Small print shops and gift sellers put customers' pictures on ceramic mugs. They tape a printed transfer sheet round the mug, and heat and pressure carry the dye into the glaze. They need a bench mug heat press that one person can load, shut and leave while preparing the next mug. It handles about 40 mugs a day in a dry workshop, and several presses often stand side by side on one outlet.

Parts that wear out from the heat must be replaceable by the user without tools. The press must stay shut by itself during the print, and must cut its own heat if the control fails.

The maker is a light engineering firm. It has machining, sheet metal, welding, assembly and painting in house, and regular suppliers of castings, mouldings, rubber, springs, extrusions, plating, electronics and cable sets.

| Item | Target or limit |
|---|---|
| Yearly volume | 2,000 |
| Usual mug | 11 oz, 82 mm across, 95 mm high, with handle |
| Other mugs | 75 to 90 mm across |
| Print area | at least 190 x 80 mm |
| Print conditions | 180 to 200 °C for 160 to 240 s, with a sound at the end |
| Hand force to shut | at most 60 N |
| Misuse | 200 N by hand must not damage frame or moving parts; heat-worn parts may suffer |
| Bench space, in any position | 380 long x 400 wide x 320 mm high |
| Mass | at most 6 kg |
| Supply | 230 V, at most 350 W, detachable cord with IEC C13 connector |
| Safety | IEC 60335-1, class I (earthed) |
| Cost to make | at most €95 |

The designer's answer:

**What the mug asks for**

The print covers most of an 82 mm mug, so the heat must wrap round it and leave a gap only at the handle. The mug enters from the side, handle up. Between 75 and 90 mm the radius changes by 7.5 mm, so a rigid heated shell can't serve the range: a pad would have to take up all of that. I choose a springy C-shaped shell that is wound in round the mug, with a soft pad to even out the pressure.

The pad is 7 mm of silicone sponge, which gives about 70 kPa at a quarter of its thickness. The pull round an 82 mm mug is then 0.07 MPa x 41 mm x 114 mm = 327 N. I take 350 N at the jaws as the working load. For the 200 N misuse I estimate 1,600 N at the jaws, and size the frame for that.

**Shutting it with one stroke**

The jaw must travel about 36 mm to free the mug.
- A hand screw of 1.5 mm pitch would need 24 turns per mug.
- A plain lever with 182 mm of hand travel gives 182/36 = 5.1 to 1. That takes 69 N, over the limit, and needs a latch for four minutes.
- A toggle is light at first, strong at the end, and holds itself.

The toggle wins. The crank is 64 mm, the link 82 mm, and the grip sits 230 mm from its pivot. The lever turns 45.5 degrees, until its boss meets an 8 mm frame rod. It is then 3.4 degrees past the line of centres, so the heater's push holds it shut. Another rod stops the open rocker.

The rockers are C-shaped plates, so the mug can pass between their arms. They carry a crossbar with an M10 pressure screw and the moving jaw. The screw goes 7 mm back and 40 mm forward. As a first sum, 47 mm divided by pi gives roughly 15 mm of bore, about the range asked for. A jam nut holds the setting.

**Plates and rods for the frame**

A cast frame would be stiff, but its tooling and machining weigh on €95 at 2,000 a year. Flat laser-cut plates joined by stock bars need no tooling, so both frame and linkage are built that way.

The side plates are 3 mm S355. The weakest place is the 32 mm strip under the mug opening. Each plate takes 800 N at 119.5 mm above its middle: 95,600 / (3 x 32²/6) = 187 MPa, and direct tension adds 8 MPa.

As the shell winds in round a 75 mm mug, it carries the heater's lead forward. I estimate the lead's middle at 53 mm from the centre of the opening's round front, and its skin at 53 + 3 = 56 mm. A plain opening has a radius of 55 mm there, so the lead would touch the far plate. It carries mains and could chafe through. The far plate's opening therefore has a bay 50 mm across, whose centre is 12 mm from the lead's middle: 25 - 12 - 3 = 10 mm of room. At the other settings I estimate about as much; a first press must confirm it. Below the bay the plate is 41 mm deep, against 32 mm at its weakest place.

The link pushes with 117.5/105 = 1.12 times the jaw force, or about 895 N a side in misuse. The lever's shaft carries this 27.5 mm inside the side plate: 895 x 27.5 / 49 mm³ = 500 MPa. Mild steel would bend, so both pivot shafts are quenched and tempered 42CrMo4. Grip clips locate the plates on the plain shaft, because a groove would weaken it. Coil springs, pressed from 32 to 24.4 mm, push the plates against the clips with about 31 N; the clips hold 130 N.

The fixed jaw is an 11 mm square bar of C45. Alone it would see about 280 MPa at its peg holes, which C45 bears, but it could roll on its single screw at each end. Two M5 screws, threaded in both bars, therefore tie it to a backing bar, which also shares the thrust.

Opening the toggle drags at the frame, and a steadying hand is no safeguard with a mug at 200 °C in the press. Each foot plate therefore has a 5.5 mm hole for a screw into the bench. Four 5 x 35 mm wood screws come with the press, and the instructions have them all fitted before the first print. They reach 22 mm into the bench, and are tightened only until the rubber feet begin to give. The one between frame and box needs a screwdriver with a 120 mm blade.

**A heater that comes out by hand**

The shell is 0.4 mm spring stainless. Inside it lie the sponge, a 0.5 mm silicone backing, a 1 mm foil element and a 0.3 mm PTFE-glass liner. The last three are cemented into one mat. Mat, sponge and shell are joined only along a 40 mm band at the lead, so that their ends can slide as the shell winds in.

The element gives 300 W. Inside a 5 mm cold margin it heats about 216 x 104 mm, or 1.3 W/cm². Each shell flange is screwed to a 2 mm strip with two pegs. The pegs plug into the jaws, where thumb screws hold them.

**Where the electronics go**

A 110 mm high box under the frame would bring the height to about 400 mm. Behind the frame, its 99 mm would bring the length to about 430 mm. Both break the limits. Beside the frame it fits, away from the heater, on a flat steel tongue and a foot of its own.

Mains passes a fuse and two-pole switch in the C14 inlet. A solid-state relay switches the element, and a thermocouple reports its temperature. If the relay fails shut, a 240 °C thermostat opens, and behind it a 260 °C thermal fuse. Frame, box and shell are earthed.

**How the pieces are made**

- **Side plates, levers, rockers, links, feet, tongue:** laser cut and powder coated. All are 3 mm except the 4 mm tongue. Linkage pivots are reamed to 8 mm in one jig and plugged during coating. Screw seats on the earth path from box to frame are masked.
- **Hood, chassis, cover:** 1 mm DC01, laser cut and folded with one bend radius. Clinch nuts supply the threads, and earth points are masked.
- **Jaws and base bars:** sawn from bright stock, drilled and tapped.
- **Crossbar:** sawn from an aluminium extrusion, so its section is constant.
- **Rods, shafts, bush, screw, pegs:** turned or tapped from bar, then plated or blackened.
- **Shell and keepers:** laser cut, folded and polished; the shell is also rolled. The strips are laser cut and zinc plated.
- **Sponge, backing, liner, panel layers:** die cut. The display window is laser-cut acrylic.
- **Star knob:** glass-filled nylon moulded over the screw, the one piece with its own mould, apart from the boot on the bought element.
- **Grip:** cut from foam tube. **Springs:** coiled and zinc plated. **Controller:** a populated circuit board.

Bought: element with lead and cut-outs, relay, 5 V supply, inlet, connectors, rubber feet, clips and standard fasteners.

**Order of assembly**

1. Fit rods, bars, jaw and pivot shafts to the far side plate. Run in the tie screws while both bars are loose, then tighten the end screws.
2. Add the far springs, the built-up lever and rocker, and the clips.
3. Build the heater and plug it into the fixed jaw. Add moving jaw, jam nut, pressure screw and thumb screws.
4. Fit link shafts, links, cover and the near springs, then close with the near side plate.
5. Add feet and tongue. Build, wire and mount the box, and plug in the heater.

**Check against the brief**

- **82 mm mug:** to be tested; I estimate about 19% squeeze.
- **75 to 90 mm:** narrow, to be tested. I estimate shut bores of 87 to 70.5 mm. A 90 mm mug needs the screw on its back stop and can't be set lighter; if it shuts too hard, the crossbar must sit further back on the rockers. A 75 mm mug leaves 11.7 mm between the keepers' lips, so a thicker handle won't fit. The buyer must say how thick the handles of the smallest mugs are; if they are thicker, the keepers' lips, the pad and the mat, whose ends are then only about 13 mm apart, must all be shorter, tested to still hold the pad's ends and cover the print. The lips stand only 1.4 mm proud of the heater screws' heads, so for handles over 11.7 + 2 x 1.4 = 14.5 mm these heads must be flatter too.
- **Print area:** met, 216 x 92 mm against 190 x 80 mm. The heated width is 104 mm, but beside the lead the pad is notched, and only 92 mm of that is also pressed.
- **Temperature, time:** provided for; to be tested. Forty prints of 240 s take 2.7 h, so a working day has room for them.
- **Sound:** met, by a sounder on the controller board, under a hole in the hood. It is rated 85 dB at 10 cm, which makes about 65 dB at 1 m in the open.
- **Stays shut:** met by the geometry, 3.4 degrees past centre.
- **Hand force:** estimated at 20 to 35 N; to be tested.
- **200 N misuse:** to be tested. The rocker plates are the limit, and I expect them to yield from about 250 N. Pad and shell would be spoilt.
- **Size:** met, 344 x 361 x 291 mm with the lever up, its largest position, within 380 x 400 x 320 mm.
- **Mass:** met, about 5 kg; the limit is 6 kg.
- **Supply:** met, 300 W for the element and at most a few watts for the control, of the 350 W allowed; C14 inlet. Five presses on one 10 A outlet draw about 5 x 310 / 230 = 6.7 A.
- **Heater change without tools:** four thumb screws and a plug, all by hand; drawing the heater out is to be tested.
- **Control failure and IEC 60335-1:** cut-outs and earthing are provided; to be tested.
- **Cost:** not costed, so the €95 isn't shown. Flat plates, stock bars and few moulded parts serve it, but a parts list priced from quotes must come before release.

Two weak spots stay open. The shell's flange roots are highly stressed, take a small set from about 35 N at the grip, and should last some thousands of closings. At 40 mugs a day that can mean several heaters a year. Each root must be backed, say by a second spring leaf, and its life worked out and tested. A press that its user doesn't screw to the bench can still be dragged along when the toggle is opened, with the hot mug in it. The buyer must say whether every user can screw it down; if not, it needs feet that hold by themselves, such as suction feet.

Open points, not yet in the model that follows:
- **To be changed:** backing for the shell's flange roots.
- **Waiting for the buyer:** room for thick handles on 75 mm mugs, and whether every press can be screwed down; the answers are needed before release.

design.py (build123d, millimetres) builds the pieces and their assembly, and ends with product, the parts list, where each made piece names the folder of its shop programs. Its other words: bodies: what moves as one, the first standing still; joins: how the copies of a body hold; joints: a tree, each at 0 in the pose drawn; after: joints that move first; holds_by: the pair that keeps a setting, or hand, or load; stops: copies that meet at the end of a range; loops: pins that close a linkage; couples: gears, screws, belts and cables; cables: drawn only; order: each copy with the way it comes from, and how far; show: about six seconds of the product at work; along: threaded on before the wire is fixed; limbs: a latch, tab or flap that bends as part of its piece; yearly: how many are made in a year; spec: the ratings, loads, sizes and flows of such a product. Part 1 of 2:

FILE: design.py
"""Mug heat press: a toggle lever wraps a C-shaped heater round an 11 oz mug."""
from itertools import accumulate
from math import acos, asin, atan2, cos, degrees, dist, hypot, radians, sin, sqrt, tan

from build123d import *


UP = (Align.CENTER, Align.CENTER, Align.MIN)
DOWN = (Align.CENTER, Align.CENTER, Align.MAX)
SIDES = (-1, 1)
PITCH = {3: 0.5, 4: 0.7, 5: 0.8, 6: 1, 10: 1.5}
CLEAR = {3: 3.4, 4: 4.5, 5: 5.5, 6: 6.2}


def polar(r, angle, centre=(0, 0)):
    return centre[0] + r * cos(radians(angle)), centre[1] + r * sin(radians(angle))


def bearing(a, b):
    return degrees(atan2(b[1] - a[1], b[0] - a[0]))


def carried(point, pivot, turn):
    """Where a point of a plate lies when the plate is turned about its pivot."""
    return polar(hypot(*point), bearing((0, 0), point) + turn, pivot)


def corner(a, b, opposite):
    """The angle between the sides a and b of a triangle."""
    return degrees(acos((a * a + b * b - opposite * opposite) / (2 * a * b)))


# Frame; places are (x, z)
PLATE, SHEET, BEND_R = 3, 1, 1
FRAME_W, INNER_W = 174, 116  # between the side plates; between the lever plates and the rocker plates
FOOT_D, FOOT_H, BOX_FOOT_H, FOOT_SEAT = 20, 10, 15, 0.28  # the screw's seat is this part of the height
BASE_Z = FOOT_H + PLATE
ROD_D = 8
ROD_TAP, JAW_TAP, M5_TAP, FOOT_TAP, PEG_TAP = 10, 9, 11, 6.2, 6.2  # depths of blind threads
SHAFT_D, PIVOT_D = 7.94, 8  # 5/16 inch bright bar in reamed holes
LEVER_PIVOT, ROCKER_PIVOT = (5, 52), (183.5, 32.5)
HORN, HORN_SLOPE, HORN_LIP, NOSE_R = (281, 154), 61, 246.5, 58
THROAT, THROAT_D, THROAT_L = (208, 100), 110, 12
LEAD_ROOM, LEAD_ROOM_D = (250, 79), 50  # a bay in the far plate's throat, where a small mug brings the heater's lead
STOP_ROD, FRONT_ROD = (68, 68), (312.5, 68.5)
SPARE_HOLES, SPARE_D = [(51.5, 35), (68.5, 44)], 5
BASE_BAR_X, BASE_BAR_W, BASE_BAR_H = (32.5, 256), 12, 10
BAR_HOLES_Y = (49, 64)
FOOT_TIP_Y = (122, 137)  # rear, front
FOOT_BAR_HOLES = (58, 73, 88)  # from the tip
FOOT_RUBBER, FOOT_TONGUE_X, FOOT_TONGUE_HOLES = (15.5, 20), -23, (45, 85)
BENCH_HOLE = (-6, 20)  # for a wood screw into the bench, clear of frame, tongue and box
TONGUE_X, TONGUE_W, TONGUE_T, TONGUE_Y = BASE_BAR_X[0] - FOOT_TONGUE_X, 20, 4, (26, 172)
TONGUE_BOX_Y = (125, 162)
COVER_SPAN, COVER_INSET, COVER_FLANGE = (10, 75), 1, 14
COVER_SCREWS, COVER_SCREW_IN, SINK_D = (17, 68), 8, 8.4

# Linkage; places on lever and rocker are from their pivots, with the plate upright
BOSS_R, CRANK, CRANK_ANGLE, LINK_L = 9.5, 64, 65.5, 82
CRANK_PIN = polar(CRANK, CRANK_ANGLE)
KNEE, KINK, GRIP_ARM, WEB_TOP = 198.5, 48.5, 43.5, 93
GRIP_AT, GRIP_D, GRIP_BORE, GRIP_L = polar(GRIP_ARM, 90 - KINK, (0, KNEE)), 19, 7, INNER_W - 1
LEVER_RODS, LEVER_SPARE = [(0, 76), (0, 193), GRIP_AT], (9, 18)
LINK_END_R, LINK_W, LINK_PLAY = 9, 25, 0.4
TILT = 18  # of the rocker, open
BOW, BOW_OUT, BOW_IN = (2, 56.5), 72.5, 53.5
ROCKER_PIN, HEAD_AT, HEAD_W, HEAD_UP, HEAD_PITCH = (-51, 92), (-38.5, 117.5), 16, 17, 15
STUD_L, STUD_THREAD = 11, 9.4  # the pivot shafts' M6 ends
LINK_STUD_L, LINK_STUD_THREAD = 10, 8.5
CLIP_D, CLIP_T, WASHER_T = 15, 1.1, 1.6  # the clips grip the plain shaft, which a groove would weaken
SPRING_D, SPRING_WIRE, SPRING_COILS, SPRING_FREE = 11.2, 1.2, 5, 32
SPRING_L = (FRAME_W - INNER_W) / 2 - PLATE - WASHER_T
LINK_SHAFT_L, LINK_Y = INNER_W + 4 * PLATE + 4 * LINK_PLAY, INNER_W / 2 + 1.5 * PLATE + LINK_PLAY

PIN_C = carried(ROCKER_PIN, ROCKER_PIVOT, TILT)
CRANK_OPEN = bearing(LEVER_PIVOT, PIN_C) + corner(CRANK, dist(LEVER_PIVOT, PIN_C), LINK_L)
PIN_B, LEVER_TILT = polar(CRANK, CRANK_OPEN, LEVER_PIVOT), CRANK_OPEN - CRANK_ANGLE
CRANK_SHUT = bearing(LEVER_PIVOT, STOP_ROD) + degrees(asin((BOSS_R + ROD_D / 2) / dist(LEVER_PIVOT, STOP_ROD)))
STROKE = CRANK_OPEN - CRANK_SHUT  # it ends on the stop rod, 3 degrees past centre
REST_ROD = polar(BOW_OUT + ROD_D / 2, 241, carried(BOW, ROCKER_PIVOT, TILT))  # the open rocker lies on it
FRAME_RODS = [STOP_ROD, REST_ROD, FRONT_ROD]

# Pressure screw and jaws; places along the screw are from the middle of the crossbar
CROSS_T, CROSS_H, CROSS_GROOVES = 12, 28, (-10, 0, 10)
BUSH_D, BUSH_PRESS, BUSH_BACK = 14, 0.02, 15  # the seat is knurled where it lies in the crossbar
COLLAR_D, COLLAR_T, JAM_T, JAM_GAP = 17, 2, 5, 0.5  # collar and jam nut are thin, so that the screw backs off for the largest mugs
SCREW_D, SCREW_BACK, THREAD_END = 10, 66.5, -56.5
KNURL_L, TIP_D, TIP_PLAY, TIP_GROOVE, TIP_CLIP_T = 10, 6, 0.05, 5, 0.7
KNOB_D, KNOB_H, KNOB_BACK, KNOB_LOBES, KNOB_FLUTE, KNOB_DRAFT = 37, 9.5, 68.5, 7, 6.5, 1.5
KNOB_HUB, KNOB_HUB_H, KNOB_HOLLOW, KNOB_WALL, KNOB_DOME = 15, 13.5, 27, 2, 1
JAW, JAW_OUT, JAW_PLAY = 11, 26, 0.4
SCREW_SHOULDER, SCREW_END = JAW_OUT - JAW / 2, JAW_OUT + JAW / 2 + 2.8
TIP_CLIP_AT = JAW_OUT + JAW / 2 + JAW_PLAY
JAM_AT = SCREW_SHOULDER - JAM_GAP - JAM_T
SCREW_IN = KNOB_BACK - KNOB_HUB_H - BUSH_BACK  # the screw's travel forward, until the knob meets the bush
SCREW_OUT = JAM_AT - CROSS_T / 2 - COLLAR_T  # and back, until the jam nut meets it
MOVING_JAW_L, FIXED_JAW_AT, BACK_BAR_AT, TIE_Y, TIE_D = 114, (252.5, 148.5), (270, 148.5), 69, 5
PEG_AF, PEG_HEX, PEG_DROP = 7, 6, 1
PEG_D, PEG_L, WAIST_D, WAIST_L = 5, 9.5, 4.4, 4.6  # the thumb screw bears in the pin's waist
PEG_HOLE, STRIP_HOLE = 5.6, 4.2  # the jaws' holes leave 0.6 for the pegs' pitch, which the strip holds within 0.4
PEG_HOLE_Y = (PEG_HOLE - PEG_D) / 2 - PEG_DROP  # the thumb screw presses the peg to the bottom of its hole
THUMB_D, THUMB_H, THUMB_L = 12, 3.5, 8  # the tip bears on the peg before the head seats

# Heater: two arcs that meet at the bottom; radii are to the shell's outside
HEATER_L, HEATER_AT, FRONT_R, REAR_R = 114, (208, 45), 53, 64.5
CURL_R = 40  # the element is vulcanised curved, and curls the loose ends of mat and pad in from the shell above its widest line
SHELL_T, SHELL_BEND, PAD_T, MAT_T, ELEMENT_T, LINER_T = 0.4, 2, 7, 0.5, 1, 0.3
PAD_IN, MAT_IN, ELEMENT_IN, LINER_IN = accumulate((SHELL_T, PAD_T, MAT_T, ELEMENT_T))  # from the shell's outside
FLEX_X = -24  # behind this line the heater follows the moving jaw
PAD_ENDS, MAT_ENDS, LINER_ENDS = (142, 52), (150, 64), (142, 52)  # degrees of the front arc and of the curl; the backing's bare lips fold up beside a small mug's handle
STRIP_L, STRIP_H, STRIP_T, STRIP_PITCH = 118, 10, 2, 33
FLANGE_OUT, FLANGE_UP = JAW / 2 + PEG_HEX + STRIP_T, 4.5
PEGS_X, NUTS_X = (-1.5 * STRIP_PITCH, 1.5 * STRIP_PITCH), (-STRIP_PITCH / 2, STRIP_PITCH / 2)
KEEPER_L, KEEPER_T, KEEPER_DOWN, KEEPER_SLIT = 112, 0.5, 5.5, 1.5
KEEPER_LIP, KEEPER_LIP_L, FINGER_L, FINGER_W, FINGER_R = 5, 96, 7, 4, 1.5  # the fingers are bent level with the lip
BOOT_R, BOOT_ANGLE, BOOT_ARC, BOOT_L, BOOT_LIP = FRONT_R - ELEMENT_IN - ELEMENT_T / 2, 45, 37, 28, 3  # the angle is from the lowest line
BOOT_FOOT, BOOT_SCREWS, BOOT_TAP = 9, (-11, 11), 5.6  # its foot is screwed to the shell, so many degrees to each side
NOTCH_ARC, NOTCH_L = 46, 17  # in pad and backing, outside the print: for the boot's foot, the thermostat and the thermal fuse
THERMOSTAT, THERMAL_FUSE, CUT_OUTS = (15, 6.5, 3.5), (4, 11), (-10, 12)  # their sizes, and their degrees from the boot

# Control box; places are from the middle of its rear lower edge
BOX_AT, BOX_W, BOX_H, BOX_TOP, SLOPE, SLOPE_L = (27.5, 166, BASE_Z + TONGUE_T), 112, 110, 49, 57, 92
BOX_L, BOX_FRONT = polar(SLOPE_L, -SLOPE, (BOX_TOP, BOX_H))
GAP, RELIEF, RELIEF_DOWN = 0.25, 2.5, 1.5
BASE_W, BASE_L, BASE_H, BASE_CORNER = BOX_W - 2 * SHEET - 0.3, BOX_L - SHEET - GAP, BOX_H - SHEET - GAP, 2
VENTS, VENT_PITCH, VENT_X, VENT_L, VENT_W = 11, 8.3, 25.5, 16.5, 3
TAB_L, TAB_W, SIDE_SCREW = 20, 14, (7.5, 91)
FRONT_SCREWS, LAP_H, FRONT_TAB_L = [(s * 47.5, 8) for s in SIDES], 30, 12  # (y, z); each clamps the front wall and a side's lap to a tab of the chassis
LAP_X = BOX_L - 2 * SHEET - 0.1  # the lap's inner face, with room for the coat
SIDE_L = LAP_X - BEND_R
PANEL_SCREWS = [(x, y) for x in (-40, 40) for y in (-14, -83)]  # from the top of the slope
FILM_AT, FILM, FILM_T = (0, -35.5), (102, 63), 0.2
SEAL_T = 0.1  # the overlay's lower layer is thin, so that the keys press lightly through it
DISPLAY_AT, DISPLAY, WINDOW, WINDOW_PLAY = (0, -26.5), (31, 14.5), (36, 19), 0.8
LAMPS, LAMP_D = [(25, -19 - 7.5 * k) for k in range(3)], 3.6
KEYS_Y, KEY_PITCH, KEY_TRAVEL = -48.5, 14, 0.25  # the fourth key starts the timer
KEYS, KEY_FACE = [(KEY_PITCH * (k - 1.5), KEYS_Y) for k in range(4)], (11, 7.5)
KEY, KEY_HOLE = (11.5, 8), (12, 8.5)  # under the overlay, each cap is guided in a hole of the hood
SOUNDER_AT, SOUNDER, SOUND_HOLE = (-26, -74), (12, 9.5), 3  # below the overlay, with a hole of the hood over its mouth
BOARD_AT, BOARD, BOARD_T, BOARD_GAP = (0, -48.5), (90, 79), 1.6, 10
BOARD_PADS, PAD_PITCH = {"supply": (-8, -82.5), "relay": (8, -82.5), "sensor": (24, -82.5)}, 5  # screw terminals behind the board
WIRE_ENTRY = (3.8, 3.5)  # from a terminal's pins toward the board's edge, and off the board
INLET_AT, INLET_CUT = (-23, 72), (47.5, 27.5)  # (y, z); the panel cut-out of an IEC 60320 C14 inlet with switch
SOCKET_AT, SOCKET_D, SOCKET_FLATS = (-22, 16), 16, 15  # (y, z); the flats keep it from turning
RELAY_AT, RELAY_PITCH = (38, 30), 47.6
SUPPLY_AT, SUPPLY_PITCH, SUPPLY_UP = (53, -24), (28, 48), 8
EARTH_AT, HOOD_EARTH_AT, BOX_FOOT_AT = (14, -24), (20, 60), (82, 38)  # on the floor, the far wall and the floor
CLINCH = {3: (4.2, 6.3, 1.5), 4: (5.4, 7.9, 2)}  # hole, body, height
RELAY_SCREWS = [(RELAY_AT[0] + s * RELAY_PITCH / 2, RELAY_AT[1]) for s in SIDES]
SUPPLY_POSTS = [(SUPPLY_AT[0] + s * SUPPLY_PITCH[0] / 2, SUPPLY_AT[1] + t * SUPPLY_PITCH[1] / 2) for s in SIDES for t in SIDES]
BOX_SCREWS = [(TONGUE_X - BOX_AT[0], y - BOX_AT[1]) for y in TONGUE_BOX_Y]


def on_horn(along, inward):
    return carried((along, -inward), HORN, -HORN_SLOPE)


def facing(at, angle):
    """A plane at (x, z) that faces along the angle, with its x across the press and its y upward."""
    way = Vector(cos(radians(angle)), 0, sin(radians(angle)))
    return Plane((at[0], 0, at[1]), x_dir=(0, 1 if way.X > 0 else -1, 0), z_dir=way)


SCREW_AXIS = facing(carried(HEAD_AT, ROCKER_PIVOT, TILT), TILT)
JAWS = [facing(FIXED_JAW_AT, 180), SCREW_AXIS.offset(JAW_OUT)]
FLANGES = [Plane(jaw.location * Pos(0, -PEG_DROP, FLANGE_OUT)) for jaw in JAWS]
PANEL, FAR_WALL, FRONT_WALL = facing((BOX_TOP, BOX_H), 90 - SLOPE), Plane.XZ.offset(-BOX_W / 2), Plane.YZ.offset(BOX_L)


def outline(*corners):
    """A face from its corners (x, y, radius)."""
    with BuildSketch(mode=Mode.PRIVATE) as sketch:
        Polygon(*[c[:2] for c in corners], align=None)
        for x, y, radius in corners:
            if radius:
                fillet(sketch.vertices().sort_by_distance((x, y, 0))[0], radius)
    return sketch.sketch


def folded(thickness, radius, *corners):
    """The section of a bent sheet, from the corners of its inside, taken clockwise."""
    with BuildSketch(mode=Mode.PRIVATE) as sketch:
        with BuildLine():
            FilletPolyline(*corners, radius=radius)
            offset(amount=thickness, side=Side.LEFT)
        make_face()
    return sketch.sketch


def blind(d, depth):
    """A tapped hole that goes down from z = 0: the thread, then the rest of the drilled hole."""
    core, drilled = (d - PITCH[d]) / 2, depth + 2 * PITCH[d]
    with BuildPart(mode=Mode.PRIVATE) as hole:
        with BuildSketch(Plane.XZ):
            Polygon((0, 0), (d / 2, 0), (d / 2, -depth), (core, -depth), (core, -drilled), (0, -drilled - 0.6 * core), align=None)
        revolve(axis=Axis.Z)
    return hole.part


def bar_ends(length, y=0):
    return [Location((s * length / 2, y, 0), (0, s * 90, 0)) for s in SIDES]


# ---------------------------------------------------------------- frame
def side_plate_shape():
    toe = HORN[0] + (HORN[1] - BASE_Z) / tan(radians(HORN_SLOPE))
    with BuildSketch(mode=Mode.PRIVATE) as sketch:
        add(outline((10, BASE_Z, 10), (toe, BASE_Z, NOSE_R), (*HORN, 8), (HORN_LIP, HORN[1], 1.5), (HORN_LIP, 99, 0), (150, 99, 0),
                    (113, 77.5, 8), (63.5, 77.5, 8), (21, 54.5, 12), (2, 67.5, 12), (-14, 51, 13)))
        with Locations(THROAT):
            SlotCenterToCenter(THROAT_L, THROAT_D, mode=Mode.SUBTRACT)
        fillet(sketch.vertices().sort_by_distance((147, 97, 0))[0], 4)  # the hump
        fillet(sketch.vertices().sort_by_distance((HORN_LIP, 144, 0))[0], 2)
        with Locations((TONGUE_X, BASE_Z)):
            RectangleRounded(TONGUE_W + 1.5, 2 * TONGUE_T + 1.2, 0.8, mode=Mode.SUBTRACT)
        holes = [(CLEAR[6], [LEVER_PIVOT, ROCKER_PIVOT]), (CLEAR[5], [(x, BASE_Z + BASE_BAR_H / 2) for x in BASE_BAR_X]), (SPARE_D, SPARE_HOLES),
                 (CLEAR[4], [*FRAME_RODS, FIXED_JAW_AT, BACK_BAR_AT, *[on_horn(s, COVER_SCREW_IN) for s in COVER_SCREWS]])]
        for d, places in holes:
            with Locations(*places):
                Circle(d / 2, mode=Mode.SUBTRACT)
    return sketch.sketch


def make_side_plate(outside):
    """outside: 1 for the near plate, -1 for the far one; the cover's screws are sunk in that face."""
    with BuildPart() as plate:
        extrude(side_plate_shape(), PLATE / 2, both=True)
        if outside < 0:
            with Locations(LEAD_ROOM):
                Cylinder(LEAD_ROOM_D / 2, 2 * PLATE, mode=Mode.SUBTRACT)
        with Locations(*[Location((*on_horn(s, COVER_SCREW_IN), outside * PLATE / 2), (90 - outside * 90, 0, 0)) for s in COVER_SCREWS]):
            CounterSinkHole(CLEAR[4] / 2, SINK_D / 2, counter_sink_angle=90)
    return plate.part


def make_rod(length):
    with BuildPart() as rod:
        Cylinder(ROD_D / 2, length)
        chamfer(rod.edges().filter_by(GeomType.CIRCLE), 0.3)
        with Locations(*[Rot(turn, 0, 0) * Pos(0, 0, length / 2) for turn in (0, 180)]):
            add(blind(4, ROD_TAP), mode=Mode.SUBTRACT)
    return rod.part


def make_base_bar():
    with BuildPart() as bar:
        Box(FRAME_W, BASE_BAR_H, BASE_BAR_W)
        with Locations(*bar_ends(FRAME_W)):
            add(blind(5, M5_TAP), mode=Mode.SUBTRACT)
        with Locations(*[Location((s * x, -BASE_BAR_H / 2, 0), (90, 0, 0)) for s in SIDES for x in BAR_HOLES_Y]):
            add(blind(4, FOOT_TAP), mode=Mode.SUBTRACT)  # for the foot plates
    return bar.part


def make_foot_plate():
    """x runs outward from the base bar, y inward from the tip."""
    with BuildPart() as foot:
        with BuildSketch():
            add(outline((28.5, 0, 9), (28.5, 36, 14), (10, 55, 6), (10, 96, 8), (-42, 96, 20), (-68, 55, 16), (-1, 0, 18)))
            for d, places in [(CLEAR[4], [(0, y) for y in FOOT_BAR_HOLES]), (CLEAR[5], [BENCH_HOLE, *[(FOOT_TONGUE_X, y) for y in FOOT_TONGUE_HOLES]]), (4, [FOOT_RUBBER])]:
                with Locations(*places):
                    Circle(d / 2, mode=Mode.SUBTRACT)
        extrude(amount=PLATE / 2, both=True)
    return foot.part


def make_tongue():
    with BuildPart() as tongue:
        with BuildSketch():
            with Locations((0, sum(TONGUE_Y) / 2)):
                RectangleRounded(TONGUE_W, TONGUE_Y[1] - TONGUE_Y[0], 1)
            for d, places in [(CLEAR[5], [FOOT_TIP_Y[0] - y for y in FOOT_TONGUE_HOLES]), (CLEAR[4], TONGUE_BOX_Y)]:
                with Locations(*[(0, y) for y in places]):
                    Circle(d / 2, mode=Mode.SUBTRACT)
        extrude(amount=TONGUE_T)
    return tongue.part


def make_front_cover():
    """x runs down the horn's edge; the outer face is z = 0."""
    half = FRAME_W / 2 - SHEET
    with BuildPart() as cover:
        with BuildSketch(Plane.YZ.offset(COVER_SPAN[0])):
            add(folded(SHEET, BEND_R, (-half, -COVER_FLANGE), (-half, -SHEET), (half, -SHEET), (half, -COVER_FLANGE)))
        extrude(amount=COVER_SPAN[1] - COVER_SPAN[0])
        with BuildSketch(Plane.XZ):
            with Locations(*[(s, COVER_INSET - COVER_SCREW_IN) for s in COVER_SCREWS]):
                Circle(CLINCH[4][0] / 2)
        extrude(amount=FRAME_W, both=True, mode=Mode.SUBTRACT)
    return cover.part


# ---------------------------------------------------------------- linkage
def make_lever_plate():
    mitre = BOSS_R * tan(radians(KINK / 2))
    with BuildPart() as lever:
        with BuildSketch() as sketch:
            Polygon((0, 0), CRANK_PIN, (0, WEB_TOP), align=None)
            offset(amount=BOSS_R)
            add(outline((BOSS_R, 0, 0), (BOSS_R, KNEE - mitre, 7), (*polar(BOSS_R, -KINK, GRIP_AT), 0),
                        (*polar(-BOSS_R, -KINK, GRIP_AT), 0), (-BOSS_R, KNEE + mitre, 20), (-BOSS_R, 0, 0)))
            with Locations(GRIP_AT):
                Circle(BOSS_R)
            fillet(sketch.vertices().sort_by_distance((BOSS_R, WEB_TOP, 0))[0], 32)
            for d, places in [(PIVOT_D, [(0, 0), CRANK_PIN]), (CLEAR[4], LEVER_RODS), (6, [LEVER_SPARE])]:
                with Locations(*places):
                    Circle(d / 2, mode=Mode.SUBTRACT)
        extrude(amount=PLATE / 2, both=True)
    return lever.part


def make_grip():
    with BuildPart() as grip:
        Cylinder(GRIP_D / 2, GRIP_L)
        Hole(GRIP_BORE / 2)
    return grip.part

def make_link():
    belly = (LINK_L ** 2 / 4 + LINK_W ** 2 / 4 - LINK_END_R ** 2) / (LINK_W - 2 * LINK_END_R)
    x, y = polar(LINK_END_R, degrees(acos(LINK_L / 2 / (belly - LINK_END_R))), (LINK_L / 2, 0))
    with BuildPart() as link:
        with BuildSketch():
            with BuildLine():
                for s in SIDES:
                    ThreePointArc((-x, s * y), (0, s * LINK_W / 2), (x, s * y))
                    ThreePointArc((s * x, y), (s * (LINK_L / 2 + LINK_END_R), 0), (s * x, -y))
            make_face()
            with GridLocations(LINK_L, 0, 2, 1):
                Circle(PIVOT_D / 2, mode=Mode.SUBTRACT)
        extrude(amount=PLATE / 2, both=True)
    return link.part


def make_rocker_plate():
    back, front, top = HEAD_AT[0] - HEAD_W / 2, HEAD_AT[0] + HEAD_W / 2, HEAD_AT[1] + HEAD_UP
    nape, chin = [(x, BOW[1] + sqrt(r * r - (x - BOW[0]) ** 2)) for x, r in ((back, BOW_OUT), (front, BOW_IN))]
    with BuildPart() as rocker:
        with BuildSketch() as sketch:
            with BuildLine():
                Polyline(nape, (back, top), (front, top), chin)
                outer = ThreePointArc(nape, polar(BOW_OUT, 180, BOW), polar(BOW_OUT, 240, BOW))
                heel = TangentArc(outer @ 1, polar(BOSS_R, -70), tangent=outer % 1)
                inner = ThreePointArc(chin, polar(BOW_IN, 180, BOW), polar(BOW_IN, 245, BOW))
                instep = TangentArc(inner @ 1, polar(BOSS_R, 115), tangent=inner % 1)
                ThreePointArc(heel @ 1, (BOSS_R, 0), instep @ 1)
            make_face()
            for place, radius in (((back, top), 4), ((front, top), 4), (nape, 2), (chin, 10)):
                fillet(sketch.vertices().sort_by_distance((*place, 0))[0], radius)
            for d, places in [(PIVOT_D, [(0, 0), ROCKER_PIN]), (CLEAR[5], [(HEAD_AT[0], HEAD_AT[1] + s * HEAD_PITCH / 2) for s in SIDES])]:
                with Locations(*places):
                    Circle(d / 2, mode=Mode.SUBTRACT)
        extrude(amount=PLATE / 2, both=True)
    return rocker.part

def make_shaft(length, stud):
    with BuildPart() as shaft:
        Cylinder(6 / 2, length + 2 * stud)
        chamfer(shaft.edges().filter_by(GeomType.CIRCLE), 0.7)
        Cylinder(SHAFT_D / 2, length)
    return shaft.part


def make_spring():
    return make_ring(SPRING_D - 2 * SPRING_WIRE, SPRING_D, SPRING_L)


# ---------------------------------------------------------------- pressure screw and jaws: x across the press, y up, z toward the heater
def crossbar_section():
    """Drawn with x along the screw."""
    with BuildSketch(mode=Mode.PRIVATE) as sketch:
        RectangleRounded(CROSS_T, CROSS_H, 0.6)
        with Locations(*[(s * CROSS_T / 2, y) for s in SIDES for y in CROSS_GROOVES], *[(0, s * CROSS_H / 2) for s in SIDES]):
            Circle(0.5, mode=Mode.SUBTRACT)
    return sketch.sketch


def make_crossbar():
    with BuildPart() as bar:
        with BuildSketch(Plane.ZY):
            add(crossbar_section())
        extrude(amount=INNER_W / 2, both=True)
        Hole(BUSH_D / 2)
        with Locations(*[end for s in SIDES for end in bar_ends(INNER_W, s * HEAD_PITCH / 2)]):
            add(blind(5, M5_TAP), mode=Mode.SUBTRACT)
    return bar.part


def make_bush():
    with BuildPart() as bush:
        with Locations((0, 0, CROSS_T / 2)):
            Cylinder(COLLAR_D / 2, COLLAR_T, align=UP)
            Cylinder((BUSH_D + BUSH_PRESS) / 2, BUSH_BACK + CROSS_T / 2, align=DOWN)
        rims = bush.edges().filter_by(GeomType.CIRCLE).group_by(Axis.Z)
        chamfer(rims[0] + rims[-1], 0.5)
        Hole(SCREW_D / 2)
    return bush.part


def make_pressure_screw():
    with BuildPart() as screw:
        with Locations((0, 0, SCREW_SHOULDER)):
            Cylinder(SCREW_D / 2, SCREW_BACK + SCREW_SHOULDER, align=DOWN)
            chamfer(screw.edges().sort_by(Axis.Z)[-1], 0.8)
            Cylinder((TIP_D - TIP_PLAY) / 2, SCREW_END - SCREW_SHOULDER, align=UP)
        chamfer(screw.edges().sort_by(Axis.Z)[-1], 0.4)
        with Locations((0, 0, TIP_CLIP_AT)):
            add(make_ring(TIP_GROOVE, SCREW_D, TIP_CLIP_T + 0.05), mode=Mode.SUBTRACT)
    return screw.part


def star(z):
    """The knob's outline at a height."""
    inset = (KNOB_H - z) * tan(radians(KNOB_DRAFT))
    with BuildSketch(Plane.XY.offset(z), mode=Mode.PRIVATE) as sketch:
        Circle(KNOB_D / 2 - inset)
        with PolarLocations(KNOB_D / 2 + 3.5, KNOB_LOBES):
            Circle(KNOB_FLUTE + inset, mode=Mode.SUBTRACT)
        fillet(sketch.vertices(), 2 - inset)
    return sketch.sketch


def make_star_knob():
    """Moulded over the screw's knurled end; its back is z = 0."""
    with BuildPart() as knob:
        loft([star(0), star(KNOB_H)])
        fillet(knob.faces().sort_by(Axis.Z)[0].edges(), 0.8)
        with BuildSketch(Plane.XZ):
            with BuildLine():
                Polyline((0, -KNOB_DOME), (0, 0), (KNOB_HOLLOW / 2, 0))
                TangentArc((0, -KNOB_DOME), (KNOB_HOLLOW / 2, 0), tangent=(1, 0))
            make_face()
        revolve(axis=Axis.Z)
        with Locations((0, 0, KNOB_WALL)):
            Cone(KNOB_HOLLOW / 2 - 0.2, KNOB_HOLLOW / 2, KNOB_H - KNOB_WALL, align=UP, mode=Mode.SUBTRACT)
            Cone(KNOB_HUB / 2, KNOB_HUB / 2 - 0.3, KNOB_HUB_H - KNOB_WALL, align=UP)
        fillet(knob.faces().filter_by(Plane.XY).sort_by_distance((KNOB_HUB / 2, 0, KNOB_WALL))[0].edges(), 0.8)
        with Locations((0, 0, KNOB_BACK - SCREW_BACK)):
            Cylinder(SCREW_D / 2, KNOB_HUB_H, align=UP, mode=Mode.SUBTRACT)
    return knob.part


def jaw_bar(length):
    with BuildPart(mode=Mode.PRIVATE) as bar:
        Box(length, JAW, JAW)
        with Locations(*[(x, PEG_HOLE_Y) for x in PEGS_X]):
            Hole(PEG_HOLE / 2)
        with Locations(*[Location((x, PEG_HOLE_Y, 0), (-90, 0, 0)) for x in PEGS_X]):
            Cylinder(4 / 2, JAW, align=UP, mode=Mode.SUBTRACT)  # for the thumb screws
    return bar.part


def make_moving_jaw():
    with BuildPart() as jaw:
        add(jaw_bar(MOVING_JAW_L))
        Hole(TIP_D / 2)
    return jaw.part


def make_fixed_jaw():
    with BuildPart() as jaw:
        add(jaw_bar(FRAME_W))
        with GridLocations(2 * TIE_Y, 0, 2, 1):
            Hole(TIE_D / 2)  # the tie screws are threaded in both bars, so that these share the thrust and the jaw can't roll
        with Locations(*bar_ends(FRAME_W)):
            add(blind(4, JAW_TAP), mode=Mode.SUBTRACT)
    return jaw.part


def make_backing_bar():
    with BuildPart() as bar:
        Box(FRAME_W, JAW, JAW)
        with GridLocations(2 * TIE_Y, 0, 2, 1):
            Hole(TIE_D / 2)
        with Locations(*bar_ends(FRAME_W)):
            add(blind(4, JAW_TAP), mode=Mode.SUBTRACT)
    return bar.part


# ---------------------------------------------------------------- heater: x and z as in the press, from the shell's lowest line
def shell_end(flange, radius):
    """Where an arc runs into its flange: the flange's straight length below the screws, and the angle of the bend."""
    centre = flange.to_local_coords(Vector(HEATER_AT[0], 0, HEATER_AT[1] + radius))
    reach, across = radius + SHELL_BEND, centre.Z + SHELL_BEND
    return -centre.Y - sqrt(reach ** 2 - across ** 2), degrees(acos(across / reach))


FRONT_DROP, FRONT_BEND = shell_end(FLANGES[0], FRONT_R)
REAR_DROP, REAR_BEND = shell_end(FLANGES[1], REAR_R)
SHELL_RUNS = ([(FRONT_R, 90 + FRONT_BEND), (-SHELL_BEND, FRONT_BEND), (0, FRONT_DROP + FLANGE_UP)],
              [(REAR_R, 90 + REAR_BEND - TILT), (-SHELL_BEND, REAR_BEND), (0, REAR_DROP + FLANGE_UP)])


def layer(depth, thickness, front, rear, length=HEATER_L):
    """A layer that lies depth inside the shell's outer face. front, rear: (radius at that face, degrees) or (0, length), from the bottom outward."""
    with BuildPart(mode=Mode.PRIVATE) as part:
        with BuildSketch(Plane.XZ):
            with BuildLine():
                for way, runs in ((1, front), (-1, rear)):
                    ends = []
                    for level in (depth, depth + thickness):
                        at, heading = Vector(0, level), Vector(way, 0)
                        for radius, size in runs:
                            if radius:
                                run = JernArc(at, heading, abs(radius - level), size * (way if radius > 0 else -way))
                            else:
                                run = Line(at, at + heading * size)
                            at, heading = run @ 1, run % 1
                        ends.append(at)
                    Line(*ends)
            make_face()
        extrude(amount=length / 2, both=True)
    return part.part


def lining_runs(ends):
    return [(FRONT_R, ends[0])], [(REAR_R, 90), (CURL_R, ends[1])]


def lining(depth, thickness, ends):
    return layer(depth, thickness, *lining_runs(ends))


def on_boot(angle, radius, z):
    """A place on the boot, so many degrees round the heater from the cable, with its z pointing outward."""
    return Rot(0, 0, angle) * Pos(radius, 0, z) * Rot(0, 90, 0)


def sector(inner, outer, arc):
    """A piece of a ring about the x axis."""
    with BuildSketch(mode=Mode.PRIVATE) as sketch:
        Polygon((0, 0), polar(2 * outer, -arc / 2), polar(2 * outer, arc / 2), align=None)
        Circle(outer, mode=Mode.INTERSECT)
        Circle(inner, mode=Mode.SUBTRACT)
    return sketch.sketch


BOOT = Pos(0, HEATER_L / 2, FRONT_R) * Rot(-90, 0, 0) * Rot(0, 0, 90 - BOOT_ANGLE)
BOOT_HOLES = [on_boot(angle, FRONT_R, -BOOT_FOOT / 2) for angle in BOOT_SCREWS]


def make_heater_shell():
    with BuildPart() as shell:
        add(layer(0, SHELL_T, *SHELL_RUNS))
        with Locations(*[Pos(-HEATER_AT[0], 0, -HEATER_AT[1]) * flange.location * Pos(x, 0) for flange in FLANGES for x in PEGS_X + NUTS_X]):
            Cylinder(CLEAR[4] / 2, 4 * SHELL_T, mode=Mode.SUBTRACT)
        with Locations(*[BOOT * at for at in BOOT_HOLES]):
            Cylinder(CLEAR[3] / 2, 4 * SHELL_T, mode=Mode.SUBTRACT)
    return shell.part


def notched(depth, thickness, ends):
    with BuildPart() as sheet:
        add(lining(depth, thickness, ends))
        extrude(BOOT * sector(FRONT_R - LINER_IN, FRONT_R, NOTCH_ARC), NOTCH_L, dir=(0, -1, 0), mode=Mode.SUBTRACT)
    return sheet.part


def make_pad():
    return notched(PAD_IN, PAD_T, PAD_ENDS)


def make_mat():
    return notched(MAT_IN, MAT_T, MAT_ENDS)


def make_element(side):
    """side: 1 for the element's front part, -1 for its rear part."""
    with BuildPart() as element:
        add(lining(ELEMENT_IN, ELEMENT_T, LINER_ENDS))
        split(bisect_by=Plane((FLEX_X + side / 2, 0, 0), z_dir=(side, 0, 0)))
    return element.part


def make_liner():
    return lining(LINER_IN, LINER_T, LINER_ENDS)


def make_boot():
    """Moulded round the lead and over both faces of the element's far edge; z runs along the heater's axis, x through the cable."""
    with BuildPart() as boot:
        with BuildSketch(Plane.XY.offset(-BOOT_LIP)):
            SlotArc(CenterArc((0, 0), BOOT_R, -BOOT_ARC / 2, BOOT_ARC, mode=Mode.PRIVATE), 5)
        extrude(amount=BOOT_LIP + 6)
        for z, length, width in ((3, 24, 5), (10, 13, 8), (16, 9.5, 9), (BOOT_L, 8.5, 8)):
            with BuildSketch(Plane((BOOT_R, 0, z))):
                Ellipse(length / 2, width / 2, rotation=90)
        loft()
        extrude(sector(BOOT_R, FRONT_R - SHELL_T, BOOT_ARC), BOOT_FOOT, dir=(0, 0, -1))  # the foot
        extrude(sector(FRONT_R - LINER_IN - LINER_T, FRONT_R - ELEMENT_IN, 2 * BOOT_ARC), BOOT_FOOT, dir=(0, 0, -1), mode=Mode.SUBTRACT)
        with Locations(*BOOT_HOLES):
            Cylinder(3 / 2, SHELL_T + BOOT_TAP, align=DOWN, mode=Mode.SUBTRACT)  # brass threads are moulded in
    return boot.part


def make_thermostat():
    with BuildPart() as thermostat:
        Box(THERMOSTAT[1], THERMOSTAT[0], THERMOSTAT[2], align=UP)
        fillet(thermostat.edges().filter_by(Axis.Y), 1)
    return thermostat.part


def make_thermal_fuse():
    with BuildPart() as fuse:
        with Locations((0, 0, THERMAL_FUSE[0] / 2)):
            Cylinder(THERMAL_FUSE[0] / 2, THERMAL_FUSE[1], rotation=(90, 0, 0))
    return fuse.part


def make_strip():
    with BuildPart() as strip:
        with BuildSketch():
            RectangleRounded(STRIP_L, STRIP_H, 0.5)
            with GridLocations(STRIP_PITCH, 0, 4, 1):
                Circle(STRIP_HOLE / 2, mode=Mode.SUBTRACT)
        extrude(amount=-STRIP_T)
    return strip.part


def make_keeper():
    """It spreads the screws' load on the flange; as the heater winds in, the pad's loose end slides under its lip and fingers."""
    inner = KEEPER_T - KEEPER_DOWN
    with BuildPart() as keeper:
        with BuildSketch(Plane.ZY):
            add(folded(KEEPER_T, KEEPER_T, (FINGER_L, inner), (KEEPER_T, inner), (KEEPER_T, FLANGE_UP)))
        extrude(amount=KEEPER_L / 2, both=True)
        with Locations((0, -KEEPER_DOWN, KEEPER_LIP)):
            Box(KEEPER_L - 2 * FINGER_W, 2, FINGER_L, align=UP, mode=Mode.SUBTRACT)
        slit = (KEEPER_L - KEEPER_LIP_L) / 2 - FINGER_W
        with Locations(*[(s * (KEEPER_LIP_L + slit) / 2, -KEEPER_DOWN) for s in SIDES]):
            Box(slit, 2 * KEEPER_SLIT, 2 * FINGER_L, mode=Mode.SUBTRACT)
        fillet(keeper.edges().filter_by(Axis.Y).group_by(Axis.Z)[-1], FINGER_R)
        with GridLocations(STRIP_PITCH, 0, 4, 1):
            Hole(CLEAR[4] / 2)
    return keeper.part


def make_peg():
    with BuildPart() as peg:
        with BuildSketch():
            RegularPolygon(PEG_AF / 2, 6, major_radius=False)
        extrude(amount=-PEG_HEX)
        Cylinder(PEG_D / 2, PEG_HEX + PEG_L, align=DOWN)
        chamfer(peg.edges().sort_by(Axis.Z)[0], 0.5)
        with Locations((0, 0, -PEG_HEX - (JAW + WAIST_L) / 2)):
            add(make_ring(WAIST_D, PEG_AF, WAIST_L), mode=Mode.SUBTRACT)
        add(blind(4, PEG_TAP), mode=Mode.SUBTRACT)
    return peg.part


# ---------------------------------------------------------------- control box
def hood_side_shape():
    """The flat of a side between its bends, as (x, z)."""
    brow, top = BOX_TOP - (SHEET + GAP) / sin(radians(SLOPE)), BOX_H - SHEET - BEND_R
    low, high = BOX_H - (SIDE_L - brow) * tan(radians(SLOPE)), brow + (BOX_H - top + 1) / tan(radians(SLOPE))
    return outline((0, 0, 0), (SIDE_L, 0, 0), (SIDE_L, low, 0), (high, top - 1, 0), (BOX_TOP - RELIEF, top - 1, 0), (BOX_TOP - RELIEF, top, 0), (0, top, 0))


def panel_openings(window, key):
    with BuildSketch(mode=Mode.PRIVATE) as sketch:
        with Locations(DISPLAY_AT):
            RectangleRounded(*window, 0.5)
        with Locations(*KEYS):
            RectangleRounded(*key, 1.5)
        for d, places in ((LAMP_D, LAMPS), (SOUND_HOLE, [SOUNDER_AT]), (CLEAR[3], PANEL_SCREWS)):
            with Locations(*places):
                Circle(d / 2)
    return sketch.sketch


def socket_shape(play=0):
    with BuildSketch(mode=Mode.PRIVATE) as sketch:
        Circle((SOCKET_D + play) / 2)
        Rectangle(SOCKET_FLATS + play, 2 * SOCKET_D, mode=Mode.INTERSECT)
    return sketch.sketch


def vent_slots():
    with BuildSketch(mode=Mode.PRIVATE) as sketch:
        with Locations((VENT_X, 0)), GridLocations(0, VENT_PITCH, 1, VENTS):
            SlotOverall(VENT_L, VENT_W)
    return sketch.sketch


def make_hood():
    half, under = BOX_W / 2 - SHEET, BOX_H - SHEET
    knees = (BOX_TOP - SHEET * tan(radians(SLOPE / 2)), under), (BOX_L - SHEET, BOX_FRONT - SHEET * tan(radians(45 - SLOPE / 2)))
    with BuildPart() as hood:
        with BuildSketch(Plane.XZ):
            add(folded(SHEET, BEND_R, (BOX_TOP - RELIEF, under), *knees, (BOX_L - SHEET, 0)))
        extrude(amount=BOX_W / 2, both=True)
        with Locations(PANEL), GridLocations(BOX_W, 0, 2, 1):
            Box(2 * RELIEF, 2 * RELIEF_DOWN, 4 * RELIEF, mode=Mode.SUBTRACT)  # corner reliefs
        with BuildSketch(Plane.YZ):
            add(folded(SHEET, BEND_R, (-half, BOX_FRONT), (-half, under), (half, under), (half, BOX_FRONT)))
        extrude(amount=BOX_TOP - RELIEF)
        with BuildSketch(*[Plane.XZ.offset(s * (BOX_W - SHEET) / 2) for s in SIDES]):
            add(hood_side_shape())
        extrude(amount=SHEET / 2, both=True)
        with BuildSketch():
            add(folded(SHEET, BEND_R, (SIDE_L - SHEET, half), (LAP_X, half), (LAP_X, BOX_W / 2 - TAB_W)))
            mirror(about=Plane.XZ)
        extrude(amount=LAP_H)  # the sides' laps, behind the front wall
        with Locations(Plane.XZ), Locations(SIDE_SCREW):
            Hole(CLEAR[3] / 2)
        extrude(vent_slots().moved(Pos(0, 0, BOX_H)), -SHEET, mode=Mode.SUBTRACT)
        extrude(PANEL * panel_openings([size + WINDOW_PLAY for size in WINDOW], KEY_HOLE), -SHEET, mode=Mode.SUBTRACT)
        with BuildSketch(FRONT_WALL):
            with Locations(SOCKET_AT):
                add(socket_shape(0.3))
            with Locations(*FRONT_SCREWS):
                Circle(CLEAR[3] / 2)
        extrude(amount=-3 * SHEET, mode=Mode.SUBTRACT)
        with Locations(FAR_WALL), Locations(HOOD_EARTH_AT):
            Cylinder(4 / 2, 2 * SHEET, mode=Mode.SUBTRACT)
    return hood.part


def floor_holes():
    with BuildSketch(mode=Mode.PRIVATE) as sketch:
        for d, places in ((CLINCH[4][0], [*RELAY_SCREWS, *BOX_SCREWS, BOX_FOOT_AT]), (CLINCH[3][0], SUPPLY_POSTS), (4, [EARTH_AT])):
            with Locations(*places):
                Circle(d / 2)
    return sketch.sketch


def make_chassis():
    """Floor and rear wall of the box, with four tabs for the hood's screws."""
    half, wall = BASE_W / 2 - SHEET, Plane.YX.offset(-SIDE_SCREW[1])
    with BuildPart() as chassis:
        with BuildSketch(Plane.XZ):
            add(folded(SHEET, BEND_R, (BASE_L, SHEET), (SHEET, SHEET), (SHEET, BASE_H)))
        extrude(amount=BASE_W / 2 - GAP, both=True)
        fillet(chassis.edges().filter_by(Axis.X).group_by(Axis.Z)[-1], BASE_CORNER)
        with Locations(wall), GridLocations(BASE_W, 0, 2, 1):
            Box(2 * RELIEF, 4 * SHEET, TAB_L + RELIEF, mode=Mode.SUBTRACT)  # bend reliefs
        extrude(wall * folded(SHEET, BEND_R, (half, TAB_W), (half, SHEET), (-half, SHEET), (-half, TAB_W)), TAB_L / 2, both=True)
        with Locations(*[(LAP_X, y) for y, _ in FRONT_SCREWS]):
            Box(2 * RELIEF, FRONT_TAB_L + 2 * RELIEF, 4 * SHEET, mode=Mode.SUBTRACT)
        with BuildSketch(*[Plane.XZ.offset(y) for y, _ in FRONT_SCREWS]):
            add(folded(SHEET, BEND_R, (LAP_X - SHEET, TAB_W), (LAP_X - SHEET, SHEET), (LAP_X - RELIEF, SHEET)))
        extrude(amount=FRONT_TAB_L / 2, both=True)
        with Locations(Plane.XZ), Locations(SIDE_SCREW):
            Hole(CLINCH[3][0] / 2)
        with Locations(FRONT_WALL), Locations(*FRONT_SCREWS):
            Hole(CLINCH[3][0] / 2, 4 * SHEET)
        extrude(floor_holes(), SHEET, mode=Mode.SUBTRACT)
        with BuildSketch(Plane.YZ):
            with Locations(INLET_AT):
                RectangleRounded(*INLET_CUT, 1)
        extrude(amount=SHEET, mode=Mode.SUBTRACT)
    return chassis.part

def overlay_layer(thickness):
    with BuildPart(mode=Mode.PRIVATE) as sheet:
        with BuildSketch():
            with Locations(FILM_AT):
                RectangleRounded(*FILM, 3)
            with Locations(*PANEL_SCREWS):
                Circle(CLEAR[3] / 2, mode=Mode.SUBTRACT)
        extrude(amount=thickness)
    return sheet.part


def make_seal():
    """The overlay's clear lower layer: it closes the panel, and is pressed in over the keys."""
    return overlay_layer(SEAL_T)


def make_film():
    """The overlay's upper layer, which frames display, lamps and keys."""
    with BuildPart() as film:
        add(overlay_layer(FILM_T))
        extrude(panel_openings(DISPLAY, KEY_FACE), FILM_T, mode=Mode.SUBTRACT)
    return film.part


def make_window():
    with BuildPart() as window:
        with BuildSketch():
            RectangleRounded(*WINDOW, 0.5)
        extrude(amount=-SHEET)
    return window.part


def make_board():
    with BuildPart() as board:
        with BuildSketch():
            with Locations(BOARD_AT):
                Rectangle(*BOARD)
            with Locations(*PANEL_SCREWS):
                Circle(3.2 / 2, mode=Mode.SUBTRACT)
        extrude(amount=BOARD_T)
    return board.part


# ---------------------------------------------------------------- bought parts
def make_ring(bore, outside, height):
    with BuildPart(mode=Mode.PRIVATE) as ring:
        Cylinder(outside / 2, height, align=UP)
        Hole(bore / 2)
    return ring.part


def make_nut(d, flats, height, collar=0):
    with BuildPart(mode=Mode.PRIVATE) as nut:
        Cylinder(flats * 0.58, height, align=UP)
        chamfer(nut.edges().filter_by(GeomType.CIRCLE), 0.12 * height, flats * 0.078, reference=nut.faces().filter_by(GeomType.CYLINDER)[0])
        with BuildSketch():
            RegularPolygon(flats / 2, 6, major_radius=False)
        extrude(amount=height, mode=Mode.INTERSECT)
        if collar:
            Cylinder(flats * 0.47, height + collar, align=UP)
            fillet(nut.edges().sort_by(Axis.Z)[-1], collar / 2)
        if d:
            Hole(d / 2)
    return nut.part


def cross_recess(d):
    with BuildPart(mode=Mode.PRIVATE) as recess:
        Cone(0.15 * d, 0.55 * d, 0.55 * d, align=DOWN)
        with GridLocations(1.2 * d, 1.2 * d, 2, 2):
            Box(d, d, 2 * d, mode=Mode.SUBTRACT)
    return recess.part

def make_pan_screw(d, length):
    head, height = {3: (5.6, 2.4), 4: (8, 3.1), 5: (9.5, 3.7)}[d]
    with BuildPart() as screw:
        Cylinder(head / 2, height, align=UP)
        fillet(screw.edges().sort_by(Axis.Z)[-1], 0.6 * height)
        Cylinder(d / 2, length, align=DOWN)
        with Locations((0, 0, height)):
            add(cross_recess(d), mode=Mode.SUBTRACT)
    return screw.part


def make_sunk_screw():
    with BuildPart() as screw:
        Cone(4 / 2, SINK_D / 2, (SINK_D - 4) / 2, align=DOWN)
        Cylinder(4 / 2, 8, align=DOWN)
        add(cross_recess(4), mode=Mode.SUBTRACT)
    return screw.part


def make_cap_screw():
    with BuildPart() as screw:
        Cylinder(8.5 / 2, 5, align=UP)
        chamfer(screw.edges().sort_by(Axis.Z)[-1], 0.4)
        Cylinder(TIE_D / 2, 25, align=DOWN)
        with BuildSketch(Plane.XY.offset(5)):
            RegularPolygon(4 / 2, 6, major_radius=False)
        extrude(amount=-2.8, mode=Mode.SUBTRACT)
    return screw.part


def make_hex_screw():
    with BuildPart() as screw:
        add(make_nut(0, 8, 3.5))
        Cylinder(5 / 2, 12, align=DOWN)
    return screw.part


def make_thumb_screw():
    with BuildPart() as screw:
        Cylinder(THUMB_D / 2, THUMB_H, align=UP)
        chamfer(screw.edges().filter_by(GeomType.CIRCLE), 0.4)
        with PolarLocations(THUMB_D / 2, 36):
            Box(0.5, 0.5, THUMB_H, rotation=(0, 0, 45), align=UP, mode=Mode.SUBTRACT)
        Cylinder(4 / 2, THUMB_L, align=DOWN)
    return screw.part


def make_clip(seat, mouth, outside, thickness):
    with BuildPart() as clip:
        add(make_ring(seat, outside, thickness))
        with BuildSketch():
            Polygon((0, -mouth / 2), (outside, -0.6 * seat), (outside, 0.6 * seat), (0, mouth / 2), align=None)
        extrude(amount=thickness, mode=Mode.SUBTRACT)
    return clip.part


def make_clinch_nut(d):
    hole, body, height = CLINCH[d]
    with BuildPart() as nut:
        Cylinder(body / 2, height, align=UP)
        Cylinder(hole / 2, 0.9, align=DOWN)
        Hole(d / 2)
    return nut.part


def make_rubber_foot(height):
    with BuildPart() as foot:
        Cone(FOOT_D / 2 - 1.5, FOOT_D / 2, height, align=DOWN)
        fillet(foot.edges().sort_by(Axis.Z)[0], 1)
        with Locations(Location((0, 0, -height), (180, 0, 0))):
            CounterBoreHole(4.3 / 2, 9 / 2, height * (1 - FOOT_SEAT))
    return foot.part


def make_earth_stud():
    with BuildPart() as stud:
        Cylinder(4 / 2, 12, align=UP)
    return stud.part


def make_ring_terminal():
    with BuildPart() as terminal:
        Cylinder(4, 0.75, align=UP)
        with Locations((4, 0)):
            Box(8, 2.8, 0.75, align=UP)
        with Locations((12, 0, 2.2)):
            Cylinder(2.15, 10, rotation=(0, 90, 0))
        Hole(4.3 / 2)
    return terminal.part


TAB_TIP = polar(9, 135)


def make_earth_tab():
    with BuildPart() as tab:
        with BuildSketch(Plane.XZ):
            add(folded(0.8, 0.8, (7, 0.8), (0, 0.8), TAB_TIP))
        extrude(amount=6.3 / 2, both=True)
    return tab.part


def make_key_switch():
    with BuildPart() as body:
        Box(6, 6, 3.5, align=UP)
        with Locations((0, 0, 1.5)):
            Cylinder(1.8, 2, align=UP, mode=Mode.SUBTRACT)
    return body.part


def make_key_cap():
    with BuildPart() as cap:
        with BuildSketch(Plane.XY.offset(BOARD_GAP - 2)):
            RectangleRounded(*KEY, 1.5)
        extrude(amount=2 + SHEET - 0.1)
        with Locations((0, 0, 1.5 + KEY_TRAVEL)):
            Cylinder(1.75, BOARD_GAP - 3, align=UP)
    return cap.part


def make_lamp():
    """A 3 mm LED on a spacer, which brings its tip up into the hood's hole."""
    with BuildPart() as lamp:
        Cylinder(3 / 2, BOARD_GAP + SHEET - 0.2, align=UP)
        fillet(lamp.edges().sort_by(Axis.Z)[-1], 1.4)
        Cylinder(4 / 2, 6.5, align=UP)
    return lamp.part


def make_sounder():
    with BuildPart() as sounder:
        Cylinder(SOUNDER[0] / 2, SOUNDER[1], align=UP)
        with Locations((0, 0, SOUNDER[1])):
            Cylinder(1, 2, align=DOWN, mode=Mode.SUBTRACT)
    return sounder.part


INLET_TABS = {"L": (-7, -15.5), "N": (7, -15.5), "earth": (0, -11.5), "L in": (-4, 10.5), "N in": (4, 10.5), "L out": (-4, 17.5), "N out": (4, 17.5)}


def make_inlet():
    """IEC 60320 C14 inlet with fuse drawer and the well of its two-pole switch."""
    with BuildPart() as inlet:
        with BuildSketch():
            RectangleRounded(31, 51.5, 2)
        extrude(amount=3)
        with BuildSketch():
            RectangleRounded(INLET_CUT[1] - 0.4, INLET_CUT[0] - 0.4, 2.3)
        extrude(amount=-24)
        with BuildSketch(Plane((0, -13.5, 3))):
            Polygon((-12.3, -8.3), (12.3, -8.3), (12.3, 3.3), (7.3, 8.3), (-7.3, 8.3), (-12.3, 3.3), align=None)
        extrude(amount=-16.5, mode=Mode.SUBTRACT)
        with Locations(*[(*INLET_TABS[pin], -14) for pin in ("L", "N", "earth")]):
            Box(2, 4, 15.5, align=UP)
        with Locations(*[(*tab, -24) for tab in INLET_TABS.values()]):
            Box(0.8, 4.8, 8, align=DOWN)
        with Locations((0, 14, 3)):
            Box(19.2, 13, 9, align=DOWN, mode=Mode.SUBTRACT)
        with BuildSketch(Plane.XZ):
            for s in SIDES:
                Polygon((s * 13.25, -SHEET - 0.1), (s * 14.75, -SHEET - 0.1), (s * 13.25, -8), align=None)  # snaps
        extrude(amount=4, both=True)
        with BuildSketch(Plane.XY.offset(3)):
            Rectangle(24, 8)
            Rectangle(23, 7, mode=Mode.SUBTRACT)  # fuse drawer
        extrude(amount=-1.5, mode=Mode.SUBTRACT)
    return inlet.part


def make_mains_rocker():
    with BuildPart() as rocker:
        with BuildSketch(Plane.XZ):
            Polygon((-8.8, 3.2), (0, 1.8), (8.8, 3.2), (8.2, -3), (-8.2, -3), align=None)
        extrude(amount=6.3, both=True)
    return rocker.part


RELAY_TERMINALS = {"line": (24, -12.7), "load": (24, 12.7), "plus": (-24, -12.7), "minus": (-24, 12.7)}


def make_relay():
    with BuildPart() as relay:
        Box(60, 45, 23, align=UP)
        fillet(relay.edges().filter_by(Axis.Z), 2)
        with Locations((0, 0, 3)), GridLocations(60, 0, 2, 1):
            Box(22.5, 10, 20, align=UP, mode=Mode.SUBTRACT)
        with GridLocations(RELAY_PITCH, 0, 2, 1):
            Hole(CLEAR[4] / 2)
        with Locations(*[(*at, 14) for at in RELAY_TERMINALS.values()]):
            Box(13, 11, 9, align=UP, mode=Mode.SUBTRACT)
            Cylinder(3.5, 4, align=UP)
    return relay.part


SUPPLY_PINS = {"L": (-24.5, -4), "N": (-24.5, 4), "plus": (24.5, -4), "minus": (24.5, 4)}


def make_supply():
    with BuildPart() as supply:
        Box(55, 35, 1.6, align=UP)
        with GridLocations(*SUPPLY_PITCH[::-1], 2, 2):
            Hole(3.2 / 2)
        with Locations((5.5, 1.5)):
            Box(13, 19, 20, align=UP)  # transformer
        with Locations((-9, 7), (-15, -7)):
            Cylinder(4.5, 17, align=UP)  # capacitor and choke
        with Locations((17, 6), (17, -6)):
            Cylinder(3, 15, align=UP)  # output capacitors
        with GridLocations(48, 0, 2, 1):
            Box(6, 12, 4.6, align=UP)
        with Locations(*SUPPLY_PINS.values()):
            Box(1.1, 1.1, 11, align=UP)
    return supply.part


SOCKET_PINS = {name: polar(4.5, 72 * k) for k, name in enumerate(("L", "N", "earth", "plus", "minus"))}


def make_socket():
    """z = 0 is the inside of the wall."""
    with BuildPart() as socket:
        extrude(socket_shape(), 10)
        Cylinder(SOCKET_D / 2 + 2, 2, align=DOWN)
        Cylinder(SOCKET_D / 2 - 1, 7, align=DOWN)
        Cylinder(6.5, 10, align=UP, mode=Mode.SUBTRACT)
        with Locations(*SOCKET_PINS.values()):
            Cylinder(1, 12, align=DOWN)
    return socket.part


def make_plug():
    with BuildPart() as plug:
        with BuildSketch(Plane.XZ):
            Polygon((0, 0.5), (6.4, 0.5), (6.4, 10), (SOCKET_D / 2, 10), (SOCKET_D / 2, 4), (9.5, 4), (9.5, 13), (8, 13), (8, 26), (5, 34), (0, 34), align=None)
        revolve(axis=Axis.Z)
    return plug.part


# ---------------------------------------------------------------- assembly
def upright(at, y=0, turn=0):
    """A plate or rod across the press, with its z toward the viewer."""
    return Pos(at[0], y, at[1]) * Rot(90, 0, 0) * Rot(0, 0, turn)


def outward(places, width):
    """On both faces of something so wide, with z pointing out: first all the near ones, then the far ones."""
    return [Pos(x, s * width / 2, z) * Rot(-s * 90, 0, 0) for s in SIDES for x, z in places]


FLIP = Rot(180, 0, 0)
BOX = Pos(*BOX_AT)
ON_PANEL = BOX * PANEL.location
ON_BOARD = ON_PANEL * Pos(0, 0, -SHEET - BOARD_GAP)
ON_INLET = BOX * Plane((0, *INLET_AT), x_dir=(0, 0, -1), z_dir=(-1, 0, 0)).location
ON_SOCKET = BOX * FRONT_WALL.location * Pos(*SOCKET_AT, -SHEET)
